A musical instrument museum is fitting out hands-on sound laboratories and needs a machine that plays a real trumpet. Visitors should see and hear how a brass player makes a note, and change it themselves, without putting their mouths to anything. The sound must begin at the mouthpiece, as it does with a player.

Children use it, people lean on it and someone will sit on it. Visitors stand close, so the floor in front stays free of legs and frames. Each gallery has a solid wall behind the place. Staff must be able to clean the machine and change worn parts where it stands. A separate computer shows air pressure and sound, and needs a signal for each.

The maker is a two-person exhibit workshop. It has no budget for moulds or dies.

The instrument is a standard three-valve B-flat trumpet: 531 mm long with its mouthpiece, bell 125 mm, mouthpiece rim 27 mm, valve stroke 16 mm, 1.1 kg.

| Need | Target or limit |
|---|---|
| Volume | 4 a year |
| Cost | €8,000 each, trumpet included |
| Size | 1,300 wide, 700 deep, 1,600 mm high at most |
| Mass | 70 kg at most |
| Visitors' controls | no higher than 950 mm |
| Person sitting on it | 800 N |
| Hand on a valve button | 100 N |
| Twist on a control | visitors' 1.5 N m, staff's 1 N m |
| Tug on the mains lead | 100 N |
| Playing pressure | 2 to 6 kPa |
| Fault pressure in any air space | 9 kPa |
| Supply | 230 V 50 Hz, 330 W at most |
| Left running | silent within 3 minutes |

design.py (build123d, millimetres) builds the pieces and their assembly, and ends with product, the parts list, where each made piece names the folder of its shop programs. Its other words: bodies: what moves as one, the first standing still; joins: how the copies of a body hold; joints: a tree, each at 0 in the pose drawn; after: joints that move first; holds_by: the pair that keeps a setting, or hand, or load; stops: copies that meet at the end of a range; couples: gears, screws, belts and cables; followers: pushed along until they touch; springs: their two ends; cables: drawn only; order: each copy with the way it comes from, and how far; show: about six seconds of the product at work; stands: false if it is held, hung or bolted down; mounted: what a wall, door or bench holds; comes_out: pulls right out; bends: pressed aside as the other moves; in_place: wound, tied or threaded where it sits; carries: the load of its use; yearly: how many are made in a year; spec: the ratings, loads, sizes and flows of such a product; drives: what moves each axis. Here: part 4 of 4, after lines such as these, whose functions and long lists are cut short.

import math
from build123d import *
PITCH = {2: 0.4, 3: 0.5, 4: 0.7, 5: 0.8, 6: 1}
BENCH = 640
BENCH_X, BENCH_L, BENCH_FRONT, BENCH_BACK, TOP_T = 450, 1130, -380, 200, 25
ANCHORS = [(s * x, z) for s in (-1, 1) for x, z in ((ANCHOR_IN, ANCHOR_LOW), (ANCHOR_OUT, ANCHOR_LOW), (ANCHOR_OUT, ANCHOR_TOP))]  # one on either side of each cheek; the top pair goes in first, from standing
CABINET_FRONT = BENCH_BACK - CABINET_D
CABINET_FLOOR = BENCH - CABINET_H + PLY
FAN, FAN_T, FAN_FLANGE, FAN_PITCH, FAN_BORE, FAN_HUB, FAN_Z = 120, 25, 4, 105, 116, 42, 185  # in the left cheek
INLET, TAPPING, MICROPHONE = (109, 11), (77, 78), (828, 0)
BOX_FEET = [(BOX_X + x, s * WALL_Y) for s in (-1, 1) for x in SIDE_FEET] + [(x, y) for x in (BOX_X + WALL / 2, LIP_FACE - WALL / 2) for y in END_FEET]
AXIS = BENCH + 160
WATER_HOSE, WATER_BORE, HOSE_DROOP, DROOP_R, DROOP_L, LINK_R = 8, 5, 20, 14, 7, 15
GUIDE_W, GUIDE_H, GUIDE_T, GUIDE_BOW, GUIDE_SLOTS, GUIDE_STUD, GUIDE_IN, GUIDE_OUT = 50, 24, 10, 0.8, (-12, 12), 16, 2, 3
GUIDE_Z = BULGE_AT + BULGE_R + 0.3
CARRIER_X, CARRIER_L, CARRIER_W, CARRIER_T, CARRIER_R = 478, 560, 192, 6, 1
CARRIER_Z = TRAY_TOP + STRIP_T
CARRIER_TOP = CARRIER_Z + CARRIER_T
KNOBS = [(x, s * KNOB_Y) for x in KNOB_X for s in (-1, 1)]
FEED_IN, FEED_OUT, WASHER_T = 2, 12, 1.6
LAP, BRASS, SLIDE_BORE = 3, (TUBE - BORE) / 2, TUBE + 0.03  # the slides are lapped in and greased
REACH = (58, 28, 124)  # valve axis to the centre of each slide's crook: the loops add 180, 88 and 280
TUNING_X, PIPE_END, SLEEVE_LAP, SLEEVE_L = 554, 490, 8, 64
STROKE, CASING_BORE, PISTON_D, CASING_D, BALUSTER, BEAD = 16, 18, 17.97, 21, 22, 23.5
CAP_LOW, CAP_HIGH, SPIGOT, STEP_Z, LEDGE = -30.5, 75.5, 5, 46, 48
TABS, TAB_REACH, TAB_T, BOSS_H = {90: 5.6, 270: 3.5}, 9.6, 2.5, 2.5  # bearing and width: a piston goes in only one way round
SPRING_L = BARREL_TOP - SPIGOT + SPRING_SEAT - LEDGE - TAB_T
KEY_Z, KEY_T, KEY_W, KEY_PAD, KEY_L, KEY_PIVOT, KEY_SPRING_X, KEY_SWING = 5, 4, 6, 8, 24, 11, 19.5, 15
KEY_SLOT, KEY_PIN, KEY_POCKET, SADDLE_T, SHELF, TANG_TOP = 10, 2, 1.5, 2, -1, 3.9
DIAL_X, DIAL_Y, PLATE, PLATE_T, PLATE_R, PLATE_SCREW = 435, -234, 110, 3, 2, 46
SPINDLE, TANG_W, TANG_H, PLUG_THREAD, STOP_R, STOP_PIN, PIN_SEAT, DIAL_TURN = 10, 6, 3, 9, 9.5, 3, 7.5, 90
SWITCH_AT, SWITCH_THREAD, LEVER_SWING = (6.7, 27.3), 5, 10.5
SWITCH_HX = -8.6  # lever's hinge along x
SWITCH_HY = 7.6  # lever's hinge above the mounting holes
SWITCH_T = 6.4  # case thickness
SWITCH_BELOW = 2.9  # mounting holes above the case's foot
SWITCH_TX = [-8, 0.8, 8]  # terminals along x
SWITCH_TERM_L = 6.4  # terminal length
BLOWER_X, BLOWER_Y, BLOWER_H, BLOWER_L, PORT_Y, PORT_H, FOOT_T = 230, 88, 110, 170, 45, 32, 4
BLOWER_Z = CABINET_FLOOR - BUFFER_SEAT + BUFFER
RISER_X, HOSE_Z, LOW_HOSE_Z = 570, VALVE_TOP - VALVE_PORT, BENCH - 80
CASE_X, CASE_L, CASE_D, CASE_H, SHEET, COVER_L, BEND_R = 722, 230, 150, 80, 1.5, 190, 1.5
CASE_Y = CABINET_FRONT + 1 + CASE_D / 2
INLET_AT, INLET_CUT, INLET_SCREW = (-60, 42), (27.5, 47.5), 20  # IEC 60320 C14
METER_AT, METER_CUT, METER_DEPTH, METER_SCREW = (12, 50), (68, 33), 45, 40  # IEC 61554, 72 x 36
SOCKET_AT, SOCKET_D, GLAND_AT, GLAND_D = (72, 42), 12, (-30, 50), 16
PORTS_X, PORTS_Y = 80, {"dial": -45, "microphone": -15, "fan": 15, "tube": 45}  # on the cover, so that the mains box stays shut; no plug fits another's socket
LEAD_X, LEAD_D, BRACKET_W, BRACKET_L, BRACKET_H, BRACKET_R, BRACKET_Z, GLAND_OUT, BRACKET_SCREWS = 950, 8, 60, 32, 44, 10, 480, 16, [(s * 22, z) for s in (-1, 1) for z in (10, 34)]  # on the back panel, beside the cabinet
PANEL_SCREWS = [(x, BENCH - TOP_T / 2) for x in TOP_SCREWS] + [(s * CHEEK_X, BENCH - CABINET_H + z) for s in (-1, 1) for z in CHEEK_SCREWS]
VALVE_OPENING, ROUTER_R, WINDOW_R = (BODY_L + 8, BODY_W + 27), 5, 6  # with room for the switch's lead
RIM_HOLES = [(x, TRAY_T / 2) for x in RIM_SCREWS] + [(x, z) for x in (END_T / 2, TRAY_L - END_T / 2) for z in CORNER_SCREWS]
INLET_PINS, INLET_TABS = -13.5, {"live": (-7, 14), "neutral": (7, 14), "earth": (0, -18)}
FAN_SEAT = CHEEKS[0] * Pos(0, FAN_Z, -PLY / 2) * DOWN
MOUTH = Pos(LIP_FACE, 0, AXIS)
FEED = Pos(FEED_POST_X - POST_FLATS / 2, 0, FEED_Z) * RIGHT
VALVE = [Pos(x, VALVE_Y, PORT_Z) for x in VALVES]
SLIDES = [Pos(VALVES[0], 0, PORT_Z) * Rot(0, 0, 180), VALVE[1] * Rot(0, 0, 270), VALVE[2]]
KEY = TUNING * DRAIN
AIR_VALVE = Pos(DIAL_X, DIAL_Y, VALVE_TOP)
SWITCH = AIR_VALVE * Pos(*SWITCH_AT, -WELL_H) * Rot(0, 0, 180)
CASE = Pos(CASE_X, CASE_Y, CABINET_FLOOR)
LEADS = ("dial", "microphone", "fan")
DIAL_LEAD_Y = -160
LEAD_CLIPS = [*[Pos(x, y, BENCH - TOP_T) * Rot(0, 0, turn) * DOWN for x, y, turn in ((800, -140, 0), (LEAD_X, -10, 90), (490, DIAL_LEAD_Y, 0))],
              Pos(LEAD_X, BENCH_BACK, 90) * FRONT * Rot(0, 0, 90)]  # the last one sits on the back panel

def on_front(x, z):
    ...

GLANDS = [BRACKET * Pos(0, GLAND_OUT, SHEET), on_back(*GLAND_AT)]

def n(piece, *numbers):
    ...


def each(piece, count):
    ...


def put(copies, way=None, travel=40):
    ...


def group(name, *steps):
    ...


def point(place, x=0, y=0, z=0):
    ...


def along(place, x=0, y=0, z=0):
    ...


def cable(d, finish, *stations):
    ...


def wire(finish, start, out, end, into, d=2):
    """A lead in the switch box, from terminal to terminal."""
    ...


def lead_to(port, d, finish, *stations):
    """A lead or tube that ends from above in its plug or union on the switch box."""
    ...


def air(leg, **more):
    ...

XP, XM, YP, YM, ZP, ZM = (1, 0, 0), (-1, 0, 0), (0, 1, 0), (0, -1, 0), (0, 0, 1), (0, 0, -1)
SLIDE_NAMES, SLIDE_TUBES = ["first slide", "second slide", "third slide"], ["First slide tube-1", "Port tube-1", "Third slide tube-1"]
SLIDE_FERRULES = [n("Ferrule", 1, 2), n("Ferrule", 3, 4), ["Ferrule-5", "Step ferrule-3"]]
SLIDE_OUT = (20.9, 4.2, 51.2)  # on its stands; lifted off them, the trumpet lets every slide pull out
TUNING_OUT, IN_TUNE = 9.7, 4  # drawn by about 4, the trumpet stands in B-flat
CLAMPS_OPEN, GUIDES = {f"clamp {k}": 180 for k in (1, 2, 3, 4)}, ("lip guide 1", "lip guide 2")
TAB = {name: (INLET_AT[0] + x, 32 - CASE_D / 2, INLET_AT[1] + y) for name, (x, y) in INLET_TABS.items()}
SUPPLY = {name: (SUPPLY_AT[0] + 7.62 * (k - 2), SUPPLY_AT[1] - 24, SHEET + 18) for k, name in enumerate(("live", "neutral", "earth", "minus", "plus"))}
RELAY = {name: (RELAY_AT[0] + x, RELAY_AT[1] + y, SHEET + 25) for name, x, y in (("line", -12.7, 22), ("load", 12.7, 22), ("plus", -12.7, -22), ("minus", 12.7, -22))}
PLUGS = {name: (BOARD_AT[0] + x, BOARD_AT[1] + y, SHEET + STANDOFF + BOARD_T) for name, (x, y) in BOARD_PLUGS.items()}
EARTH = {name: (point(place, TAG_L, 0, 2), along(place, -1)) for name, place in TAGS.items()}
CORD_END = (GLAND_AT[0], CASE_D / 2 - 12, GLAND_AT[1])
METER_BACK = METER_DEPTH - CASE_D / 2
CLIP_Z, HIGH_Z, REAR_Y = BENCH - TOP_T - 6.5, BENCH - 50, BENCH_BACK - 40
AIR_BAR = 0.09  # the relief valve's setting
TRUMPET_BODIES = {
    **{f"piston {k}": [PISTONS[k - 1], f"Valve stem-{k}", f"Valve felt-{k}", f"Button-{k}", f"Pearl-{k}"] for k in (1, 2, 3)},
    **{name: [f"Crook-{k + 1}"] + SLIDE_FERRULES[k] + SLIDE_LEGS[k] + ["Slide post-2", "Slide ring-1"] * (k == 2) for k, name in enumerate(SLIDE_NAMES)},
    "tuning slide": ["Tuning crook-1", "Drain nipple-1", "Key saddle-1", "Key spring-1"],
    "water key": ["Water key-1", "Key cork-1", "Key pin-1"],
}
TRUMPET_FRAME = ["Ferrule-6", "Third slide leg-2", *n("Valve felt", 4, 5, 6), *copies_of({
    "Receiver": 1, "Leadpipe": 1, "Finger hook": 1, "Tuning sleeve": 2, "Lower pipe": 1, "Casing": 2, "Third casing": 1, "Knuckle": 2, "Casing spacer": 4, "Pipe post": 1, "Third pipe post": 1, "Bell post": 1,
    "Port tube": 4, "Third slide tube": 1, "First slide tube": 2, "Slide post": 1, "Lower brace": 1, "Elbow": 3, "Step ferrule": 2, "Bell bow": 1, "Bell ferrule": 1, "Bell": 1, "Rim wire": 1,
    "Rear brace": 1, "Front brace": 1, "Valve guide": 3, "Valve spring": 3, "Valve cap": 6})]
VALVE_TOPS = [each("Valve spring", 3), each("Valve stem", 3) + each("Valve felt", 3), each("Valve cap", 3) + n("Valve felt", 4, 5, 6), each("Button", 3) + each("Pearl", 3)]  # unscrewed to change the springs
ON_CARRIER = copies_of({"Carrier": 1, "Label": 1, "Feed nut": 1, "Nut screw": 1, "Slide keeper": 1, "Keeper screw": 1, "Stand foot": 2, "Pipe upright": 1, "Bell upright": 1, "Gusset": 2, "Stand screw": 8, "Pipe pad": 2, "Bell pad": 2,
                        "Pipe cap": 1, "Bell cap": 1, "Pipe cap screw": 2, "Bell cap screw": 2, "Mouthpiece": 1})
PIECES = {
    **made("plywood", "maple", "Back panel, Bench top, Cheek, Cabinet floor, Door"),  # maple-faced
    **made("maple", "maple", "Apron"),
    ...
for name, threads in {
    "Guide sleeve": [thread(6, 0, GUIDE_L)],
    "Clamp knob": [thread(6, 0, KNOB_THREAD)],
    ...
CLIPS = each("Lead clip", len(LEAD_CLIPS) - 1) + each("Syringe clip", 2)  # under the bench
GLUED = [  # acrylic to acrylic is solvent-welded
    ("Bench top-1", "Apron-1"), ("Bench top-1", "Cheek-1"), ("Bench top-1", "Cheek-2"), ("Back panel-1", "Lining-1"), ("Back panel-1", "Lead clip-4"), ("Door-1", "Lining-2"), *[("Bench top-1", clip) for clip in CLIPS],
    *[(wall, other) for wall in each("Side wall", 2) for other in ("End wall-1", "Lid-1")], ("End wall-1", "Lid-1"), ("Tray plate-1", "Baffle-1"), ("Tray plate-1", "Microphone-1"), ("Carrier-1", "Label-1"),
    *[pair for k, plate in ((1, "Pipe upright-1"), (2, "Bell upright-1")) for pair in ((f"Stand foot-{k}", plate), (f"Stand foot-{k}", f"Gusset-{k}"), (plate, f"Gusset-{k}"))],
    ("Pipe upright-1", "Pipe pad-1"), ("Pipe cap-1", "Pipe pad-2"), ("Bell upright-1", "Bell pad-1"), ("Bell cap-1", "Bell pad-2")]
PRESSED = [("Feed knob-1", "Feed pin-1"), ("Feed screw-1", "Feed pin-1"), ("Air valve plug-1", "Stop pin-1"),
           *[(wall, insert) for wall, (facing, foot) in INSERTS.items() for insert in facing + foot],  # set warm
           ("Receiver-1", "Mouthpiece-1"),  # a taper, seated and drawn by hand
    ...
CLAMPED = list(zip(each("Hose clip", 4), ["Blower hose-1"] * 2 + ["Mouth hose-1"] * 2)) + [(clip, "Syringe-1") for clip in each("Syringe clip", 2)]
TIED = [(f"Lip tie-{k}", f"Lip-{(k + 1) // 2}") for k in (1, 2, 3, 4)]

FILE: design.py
# Pipe threads take sealing tape; the manifold is stopped within its last turn, bypass downward, and set in anaerobic pipe sealant.
# The studs in the lip wall are set in neutral-curing (alkoxy) silicone.
# The screws of the guide sleeves, the feed's posts, the dial and the blower take threadlocker; none of these is listed as a join

LIPS = group(  # filled before they are clamped: hung in one line, valve lowest and cap off, until water runs free of bubbles; then capped, and pumped up once on the wall
    "lips",
    *[step for k in (1, 2) for step in (
        group(f"lip {k}", put(f"Lip-{k}"), put(f"Lip mount-{2 * k - 1}", YM), put(f"Lip mount-{2 * k}", YP), {"put": n("Lip tie", 2 * k - 1, 2 * k), "in_place": "wound"}), put(f"@lip {k}", XP))],
    put("Link hose-1", YP), put(["Filler hose-1", "Cap sleeve-1"], YM), put("Filler valve-1", (0, -math.cos(math.radians(HOSE_DROOP)), -math.sin(math.radians(HOSE_DROOP)))), put("Bleed cap-1", YM))
TRAY = group(
    "tray",
    put("Tray plate-1"), put(each("End rim", 2), ZP), put("Long rim-1", YM), put("Long rim-2", YP), put(each("Rim screw", len(RIM_HOLES)), YM), put(each("Rim screw", 2 * len(RIM_HOLES))[len(RIM_HOLES):], YP),
    put(["Hose tail-4", "Pressure tapping-1", "Microphone-1"], ZM), put(["Baffle-1", "Floor gasket-1"], ZP),
    put(each("Knob screw", 4), ZM), put(each("Guide sleeve", 4), ZP), put(each("Slide strip", 2), ZP),
    group("carrier", put("Carrier-1"), put("Label-1", ZP), put(["Feed nut-1", "Slide keeper-1"], ZP), put(["Nut screw-1", "Keeper screw-1"], ZM), put("Feed screw-1", XP),
          group("pipe stand", put("Stand foot-1"), put("Pipe upright-1", ZP), put("Gusset-1", ZP), put("Pipe pad-1", ZP)), put("@pipe stand", ZP),
          group("bell stand", put("Stand foot-2"), put("Bell upright-1", ZP), put("Gusset-2", ZP), put("Bell pad-1", ZP)), put("@bell stand", ZP), put(each("Stand screw", 8), ZM)),
    put("@carrier", ZP), put(each("Knob washer", 4), ZP), put(each("Clamp knob", 4), ZP),
    put("Feed post-1", [(30, 0, 0), (0, 0, 40)]), put("Post screw-1", ZM), put("Feed knob-1", XP), put("Feed pin-1", ZP),
    group("mouth", put("End wall-1"), put(each("Side wall", 2), XP), put(each("Seam washer", 6), XM), put(each("Seam screw", 6), XM),
          put("Lid-1", ZP), put(n("Seam washer", 7, 8), ZP), put(n("Seam screw", 7, 8), ZP), put(each("Wall insert", 8), XP),
          put("Wall gasket-1", XP), put("Lip wall-1", XP), put(each("Wall washer", 8), XP), put(each("Wall screw", 8), XP), put(each("Foot insert", len(BOX_FEET)), ZM),
          put(each("Lip stud", 4) + each("Guide stud", 4), XP), put(each("Lip saddle", 2) + each("Lip guide", 2), XP),
          LIPS, put("@lips", XP), put(each("Lip clamp", 2), XP), put(each("Lip nut", 4) + each("Guide nut", 4), XP)),
    put("@mouth", ZP), put(each("Box screw", len(BOX_FEET)), ZM))

BLOWER_DECK = group(
    "blower deck",
    put("Cabinet floor-1"), put(each("Buffer", 4), ZP), put(each("Buffer washer", 4), ZM), put(each("Buffer bolt", 4), ZM), put(["Blower-1", "Blower impeller-1"], ZP), put(each("Blower bolt", 4), ZP),
    put(["Inlet filter-1", "Manifold-1"], XP), put("Relief valve-1", ZP), put("Bypass silencer-1", ZM, 70), put("Hose tail-1", XP),
    group("switch box", put("Switch box-1"), put(["Power supply-1", "Relay-1", "Earth tag-1", *each("Standoff", 4)], ZP, 90), put(each("Supply screw", 2) + each("Chassis screw", 3) + each("Board screw", 4), ZM),
          put("Earth tag-2", ZP, 90), put("Earth tag-3", ZP, 90), put("Earth lock washer-1", ZP, 90), put(each("Chassis nut", 3), ZP, 90), put("Board-1", ZP, 90), put(n("Board screw", 5, 6, 7, 8), ZP, 90),
          put("Mains inlet-1", YM), put(each("Inlet screw", 2), YM), put(each("Inlet nut", 2), [(0, 10, 0), (0, 0, 60)]),
          put("Computer socket-1", [(0, 14, 0), (0, 0, 60)]), put("Socket nut-1", YM), put("Gland-2", YP), put("Gland nut-2", [(0, -10, 0), (0, 0, 60)]),
          put("Manometer-1", YM, 60), put(each("Meter screw", 2), YM), put(each("Meter nut", 2), [(0, 10, 0), (0, 0, 60)]),
          group("cover", put("Switch box cover-1"), put([f"{lead.capitalize()} socket-1" for lead in LEADS], ZM), put(["Tube union-1", *n("Socket nut", 2, 3, 4)], ZP), put("Socket nut-5", ZM)),
          put("@cover", ZP, 90)),
    put("@switch box", ZP), put(each("Case screw", 4), ZP, 90))
AIR_DIAL = group(
    "air valve",
    put("Air valve body-1"), group("plug", put("Air valve plug-1"), put("O-ring-1", ZP), put("Stop pin-1", ZP)), put("@plug", ZP, 70),
    put(["Dial switch-1", "Switch lever-1", "Switch terminals-1"], YP), put(each("Switch screw", 2), ZP), put("Dial plate-1", ZP), put(each("Body screw", 4), ZP), put("Dial-1", ZP), put("Dial screw-1", ZP))

product = {
    "name": "Trumpet player with artificial lips",
    "yearly": 4,
    "pieces": PIECES,
    "bodies": {
        "bench": ["Back panel-1", "Bench top-1"],
        "carrier": ON_CARRIER + TRUMPET_FRAME,
        **TRUMPET_BODIES,
        "feed screw": ["Feed screw-1", "Feed knob-1", "Feed pin-1"],
        **{f"knob {k}": [f"Clamp knob-{k}"] for k in (1, 2, 3, 4)},
        **{f"lip guide {k}": [f"Lip guide-{k}"] for k in (1, 2)},
        "dial": ["Dial-1", "Dial screw-1", "Air valve plug-1", "O-ring-1", "Stop pin-1"],
        "switch lever": ["Switch lever-1"],
        "impeller": ["Blower impeller-1"],
    },
    "joins": [[a, b, kind] for kind, pairs in (("glue", GLUED), ("press", PRESSED), ("clamp", CLAMPED), ("tie", TIED)) for a, b in pairs],
    "joints": [
        {"name": "blower", "type": "hinge", "on": "bench", "moves": "impeller", "at": [BLOWER_X, BLOWER_Y, BLOWER_Z + BLOWER_H], "axis": XP},
        {"name": "air", "type": "hinge", "on": "bench", "moves": "dial", "at": point(AIR_VALVE), "axis": ZP, "range": [0, DIAL_TURN], "holds_by": ["O-ring-1", "Air valve body-1"]},
        {"name": "dial switch", "type": "hinge", "on": "bench", "moves": "switch lever", "at": point(SWITCH, SWITCH_HX, SWITCH_HY, SWITCH_T / 2), "axis": ZM, "range": [0, LEVER_SWING]},
        *[{"name": f"clamp {k + 1}", "type": "screw", "on": "bench", "moves": f"knob {k + 1}", "at": [x, y, CARRIER_TOP], "axis": ZP, "pitch": PITCH[6], "range": [0, 3600], "comes_out": True} for k, (x, y) in enumerate(KNOBS)],
        {"name": "feed", "type": "hinge", "on": "bench", "moves": "feed screw", "at": point(FEED), "axis": XM, "range": [-360 * FEED_IN, 360 * FEED_OUT], "after": CLAMPS_OPEN},
        {"name": "approach", "type": "slide", "on": "bench", "moves": "carrier", "at": [CARRIER_X, 0, CARRIER_Z], "axis": XP, "range": [-FEED_IN, FEED_OUT], "holds_by": ["Knob washer-1", "Carrier-1"]},
        *[{"name": f"valve {k + 1}", "type": "slide", "on": "carrier", "moves": f"piston {k + 1}", "at": point(VALVE[k]), "axis": ZM, "range": [0, STROKE]} for k in range(3)],
        *[{"name": name, "type": "slide", "on": "carrier", "moves": name, "at": point(SLIDES[k], REACH[k] - 3 * LAP), "axis": along(SLIDES[k], 1), "range": [0, SLIDE_OUT[k]]} for k, name in enumerate(SLIDE_NAMES)],
        {"name": "tuning", "type": "slide", "on": "carrier", "moves": "tuning slide", "at": [PIPE_END, 0, AXIS], "axis": XP, "range": [0, TUNING_OUT]},
        {"name": "drain", "type": "hinge", "on": "tuning slide", "moves": "water key", "at": point(KEY, KEY_PIVOT, 0, KEY_Z + KEY_T / 2), "axis": along(KEY, y=1), "range": [0, KEY_SWING]},
        *[{"name": f"lip guide {k}", "type": "slide", "on": "bench", "moves": f"lip guide {k}", "at": point(MOUTH, GUIDE_T / 2, 0, s * (GUIDE_Z + GUIDE_STUD)), "axis": [0, 0, s], "range": [-GUIDE_IN, GUIDE_OUT],
           "holds_by": [f"Guide nut-{2 * k}", f"Lip guide-{k}"]} for k, s in ((1, 1), (2, -1))],  # its two nuts are eased to set it and have no joints of their own
    ],
    "stops": [
        *[{"joint": "air", "at": at, "between": ["Stop pin-1", "Dial plate-1"]} for at in (0, DIAL_TURN)],
        *[{"joint": "approach", "at": at, "between": ["Carrier-1", "Guide sleeve-1"]} for at in (-FEED_IN, FEED_OUT)],
        *[stop for k in (1, 2, 3) for stop in ({"joint": f"valve {k}", "at": 0, "between": [f"Valve felt-{k}", f"Valve cap-{k}"]}, {"joint": f"valve {k}", "at": STROKE, "between": [f"Button-{k}", f"Valve felt-{k + 3}"]})],
        *[{"joint": name, "at": 0, "between": [SLIDE_FERRULES[k][0], SLIDE_TUBES[k]]} for k, name in enumerate(SLIDE_NAMES)],
        {"joint": "first slide", "at": SLIDE_OUT[0], "between": ["Crook-1", "Gusset-1"]}, {"joint": "third slide", "at": SLIDE_OUT[2], "between": ["Crook-3", "Bell upright-1"]},
        {"joint": "second slide", "at": SLIDE_OUT[1], "between": ["Crook-2", "Slide keeper-1"]},
        {"joint": "tuning", "at": 0, "between": ["Tuning crook-1", "Leadpipe-1"]}, {"joint": "tuning", "at": TUNING_OUT, "between": ["Tuning crook-1", "Bell cap-1"]},
        {"joint": "drain", "at": 0, "between": ["Key cork-1", "Drain nipple-1"]}, {"joint": "drain", "at": KEY_SWING, "between": ["Water key-1", "Key saddle-1"]},
        *[{"joint": f"lip guide {k}", "at": at, "between": [f"Lip guide-{k}", f"Guide stud-{2 * k}"]} for k in (1, 2) for at in (-GUIDE_IN, GUIDE_OUT)],
    ],
    "couples": [{"follows": "approach", "drive": "feed", "ratio": PITCH[6] / 360, "between": ["Feed nut-1", "Feed screw-1"]}],
    "followers": [{"joint": "dial switch", "between": ["Switch lever-1", "Air valve plug-1"], "toward": -1}],
    "bends": [[f"Lip-{k}", other] for k in (1, 2) for other in ("Mouthpiece-1", f"Lip guide-{k}")],
    "springs": [
        *[{"copy": f"Valve spring-{k + 1}", "from": ["carrier", point(VALVE[k], z=LEDGE + TAB_T)], "to": [f"piston {k + 1}", point(VALVE[k], z=LEDGE + TAB_T + SPRING_L)]} for k in range(3)],
        {"copy": "Key spring-1", "from": ["tuning slide", point(KEY, KEY_SPRING_X, 0, SHELF)], "to": ["water key", point(KEY, KEY_SPRING_X, 0, KEY_Z + KEY_POCKET)]},
    ],
    "drives": [{"joint": "blower", "by": ["Blower-1", "Blower impeller-1"], "rated": 0.68, "peak": 1.4, "speed": 16800}],
    # 230 V, 1.9 A: mains lead, then the inlet with its T 3.15 A fuse, whose two-pole switch is the staff isolator and stop; it feeds the 12 V supply and, through the 10 A relay and the blower cord, the blower's motor with its thermal cut-out.
    # The lead, 3 x 1 mm2 with a 30 mA residual-current plug, is bought with an open end: it is threaded through its gland first, and then wired to the connector. The inlet's tabs take insulated receptacles.
    # 12 V, 1.3 A from the supply to the board, 0.4 A drawn: its timer drives the relay, its amplifier takes the microphone's screened lead, and it feeds the manometer and the cabinet's fan.
    # On the board, supply and fan (JST XH 2) share one pin-out; every other lead has a plug of its own: manometer XH 3, computer XH 4, microphone PH 2, dial PH 3, relay Molex KK 2.
    # The dial's changeover switch reaches the timer by a three-core lead. Opening the dial starts the blower and shutting it stops it; left open, it stops after two minutes. After that, a power cut or a pulled lead, it stays off until the dial is opened anew.
    # Sound and pressure signal pass through the computer socket; the computer stands in its own cabinet and switches nothing. Inlet, supply and motor each have a tag on the case's earth stud.
    "cables": [
        cable(LEAD_D, "grey rubber", (point(on_front(*INLET_AT), 0, INLET_PINS, 51), YM), ((CASE_X + INLET_AT[0], -140, BENCH - 200), ZP), (point(LEAD_CLIPS[0], z=6.5), XP), (point(LEAD_CLIPS[1], z=6.5), YP),
              (point(GLANDS[0], z=-10), ZM), (point(GLANDS[0], z=28), ZM), (point(LEAD_CLIPS[3], z=6.5), ZM), ((BENCH_X + BENCH_L / 2, BENCH_BACK - 6.5, LEAD_D / 2), XP)),  # and on along the wall
        cable(7, "black rubber", ((BLOWER_X + 135, BLOWER_Y, BLOWER_Z + BLOWER_H + 76), XP), ((RISER_X, BENCH_BACK - 40, BLOWER_Z + 130), (1, 0.2, -0.6)),
              (point(GLANDS[1], -35, 0, 58), XP), (point(GLANDS[1], z=26), YM), (point(CASE, *CORD_END), YM)),
        wire("brown rubber", TAB["live"], YP, SUPPLY["live"], ZM), wire("blue rubber", TAB["neutral"], YP, SUPPLY["neutral"], ZM),
        wire("green rubber", TAB["earth"], YP, *EARTH["inlet"]), wire("green rubber", SUPPLY["earth"], ZP, *EARTH["supply"]),
        wire("brown rubber", SUPPLY["live"], ZP, RELAY["line"], ZM), wire("brown rubber", RELAY["load"], ZP, CORD_END, YP),
        wire("blue rubber", SUPPLY["neutral"], ZP, CORD_END, YP), wire("green rubber", CORD_END, YM, *EARTH["motor"]),
        wire("red rubber", SUPPLY["plus"], ZP, PLUGS["supply"], ZM, 1.4), wire("black rubber", SUPPLY["minus"], ZP, PLUGS["supply"], ZM, 1.4),
        wire("red rubber", PLUGS["relay"], ZP, RELAY["plus"], ZM, 1.4), wire("black rubber", PLUGS["relay"], ZP, RELAY["minus"], ZM, 1.4),
        wire("grey rubber", PLUGS["manometer"], ZP, (METER_AT[0] + 26, METER_BACK, METER_AT[1]), YM, 3), wire("grey rubber", PLUGS["computer"], ZP, (SOCKET_AT[0], 10 - CASE_D / 2, SOCKET_AT[1]), YM, 3.5),
        *[wire("grey rubber", PLUGS[lead], ZP, (PORTS_X, PORTS_Y[lead], CASE_H - SHEET - 8), ZP, 3) for lead in LEADS],
        wire("blue plastic", (METER_AT[0] + 10, METER_BACK + 8, METER_AT[1] + 8), YP, (PORTS_X, PORTS_Y["tube"], CASE_H - 14), ZP, 4),
        lead_to("dial", 4, "black rubber", (point(SWITCH, SWITCH_TX[1], -SWITCH_BELOW - SWITCH_TERM_L, SWITCH_T / 2), YP), ((DIAL_X + 8, DIAL_Y + VALVE_OPENING[1] / 2 - 3, BENCH - TOP_T), ZM), ((DIAL_X + 20, DIAL_LEAD_Y - 12, CLIP_Z - 8), (0.7, 0.7, 0.2)),
                (point(LEAD_CLIPS[2], z=6.5), XP), ((RISER_X, CABINET_FRONT - 50, CLIP_Z), YP), ((RISER_X, CABINET_FRONT + 10, CLIP_Z), YP), ((CASE_X, CASE_Y + PORTS_Y["dial"], HIGH_Z), XP)),
        lead_to("microphone", 4, "black rubber", ((*MICROPHONE, BENCH), ZM), ((*MICROPHONE, HIGH_Z), ZM)),
        lead_to("fan", 4, "black rubber", (point(FAN_SEAT, 0, FAN / 2, 2), ZM), ((BLOWER_X - 80, BENCH_BACK - 6, CABINET_FLOOR + 3), XP), ((CASE_X - 40, BENCH_BACK - 6, CABINET_FLOOR + 3), XP),
                ((CASE_X + PORTS_X + 20, REAR_Y, BENCH - 170), ZP), ((CASE_X + PORTS_X + 14, CASE_Y + PORTS_Y["fan"] + 40, BENCH - 115), YM)),
        lead_to("tube", 4, "blue plastic", ((*TAPPING, BENCH - 16.7), ZM), ((TAPPING[0] + 40, REAR_Y, HIGH_Z), XP), ((CASE_X - 40, REAR_Y, HIGH_Z), XP)),
    ],
    "order": [
        put("Back panel-1"), put("Lining-1", YM),
        group("bench", put("Bench top-1"), put("Apron-1", YM), put(each("Cheek", 2) + CLIPS, ZM)),
        put("@bench", YM, 60), put(each("Panel screw", len(PANEL_SCREWS)), YP, 60),
        put(each("Anchor screw", len(ANCHORS)), YM, 80),  # the bare woodwork is stood up and anchored at once; all else is fitted from the front, and comes off before it is moved
        put("Sign cover-1", YM), put(each("Sign screw", 4), YM),
        put(["Lead bracket-1", "Lead clip-4"], YM), put(each("Bracket screw", len(BRACKET_SCREWS)), YM), put("Gland-1", ZM), put("Gland nut-1", ZP),
        put(["Fan-1", "Fan rotor-1"], XP), put(each("Fan screw", 4), XM), put(n("Fan nut", 1, 3), [(10, 0, 0), (0, 0, 16), (60, 0, 0)]), put(n("Fan nut", 2, 4), [(10, 0, 0), (0, 0, -30)]),
        TRAY, put("@tray", ZP, 60), put(each("Tray washer", 4), ZM), put(each("Tray bolt", 4), ZM),
        AIR_DIAL, put("@air valve", ZP, 80), put(each("Plate screw", 4), ZP), put("Hose tail-2", XP), put("Hose tail-3", XM),
        BLOWER_DECK, put("@blower deck", ZM, 300), put(n("Floor screw", 1, 2), XM, 60), put(n("Floor screw", 3, 4), XP, 60),
        put("Hose clip-1", XP), put("Hose clip-2", XP), put("Hose clip-3", XM), put("Hose clip-4", ZM), {"put": ["Blower hose-1", "Mouth hose-1"], "in_place": "threaded"},  # the clips ride on the hoses and are crimped once these are on their tails
        put([f"{lead.capitalize()} plug-1" for lead in LEADS], ZP), put("Syringe-1", ZM),
        group("door", put("Door-1"), put("Lining-2", YP)), put("@door", [(0, -14, 0), (0, 0, -320)]), put(each("Door screw", 6), YM, 60), put("Mains connector-1", YM, 60),
        group("trumpet", put([copy for copy in sum(TRUMPET_BODIES.values(), TRUMPET_FRAME) if copy not in sum(VALVE_TOPS, [])]), *[put(copies, ZP, 60) for copies in VALVE_TOPS], put("Mouthpiece-1", XM)),
        put("@trumpet", [(7, 0, 0), (0, 0, 8), (21, 0, 0), (0, 0, 170)]),
        group("pipe cap", put("Pipe cap-1"), put("Pipe pad-2", ZM)), put("@pipe cap", ZP), group("bell cap", put("Bell cap-1"), put("Bell pad-2", ZM)), put("@bell cap", ZP),
        put(each("Pipe cap screw", 2) + each("Bell cap screw", 2), ZP),
    ],
    "show": [
        {"move": CLAMPS_OPEN, "seconds": 0.4}, {"move": {"feed": 2520, **dict.fromkeys(GUIDES, GUIDE_OUT)}, "seconds": 0.7}, {"move": {"feed": 0, **dict.fromkeys(GUIDES, 0)}, "seconds": 0.7},
        {"move": {"tuning": TUNING_OUT / 2, **dict.fromkeys(CLAMPS_OPEN, 0)}, "seconds": 0.4}, {"move": {"tuning": IN_TUNE}, "seconds": 0.3},
        {"move": {"air": DIAL_TURN, "blower": 720}, "seconds": 0.8},
        *[{"move": {"blower": 1080 + 360 * k, **{f"valve {v}": STROKE * (v in down) for v in (1, 2, 3)}}, "seconds": 0.4} for k, down in enumerate(((1, 3), (1, 2), (1,), (), (1, 2), (2,), ()))],
        {"move": {"air": 0, "tuning": 0, "blower": 3600}, "seconds": 0.6},
    ],
    "carries": [{"on": ["Bench top-1"], "newtons": 800}],
    "stands": False,
    "mounted": ["Back panel-1", *each("Anchor screw", len(ANCHORS))],
    "spec": {
        "grams": 55000,
        "volts": 230, "watts": 330,
        "loads": [{"on": "Button-2", "newtons": 100, "way": ZM}, {"joint": "feed", "newton_metres": 1}, {"joint": "air", "newton_metres": 1.5}, {"in": "Lip wall-1", "bar": AIR_BAR}],
        "flows": [air(1, open={"air": DIAL_TURN}, shut={"air": 0}), *[air(6, open={f"valve {k}": down for k in (1, 2, 3)}) for down in (0, STROKE)], *[air(leg) for leg in (0, 2, 3, 4, 5, 7)]],
        "work": [{"drive": f"valve {k}", "by": "finger", "out": f"valve {k}", "travel": STROKE} for k in (1, 2, 3)],
    },
}
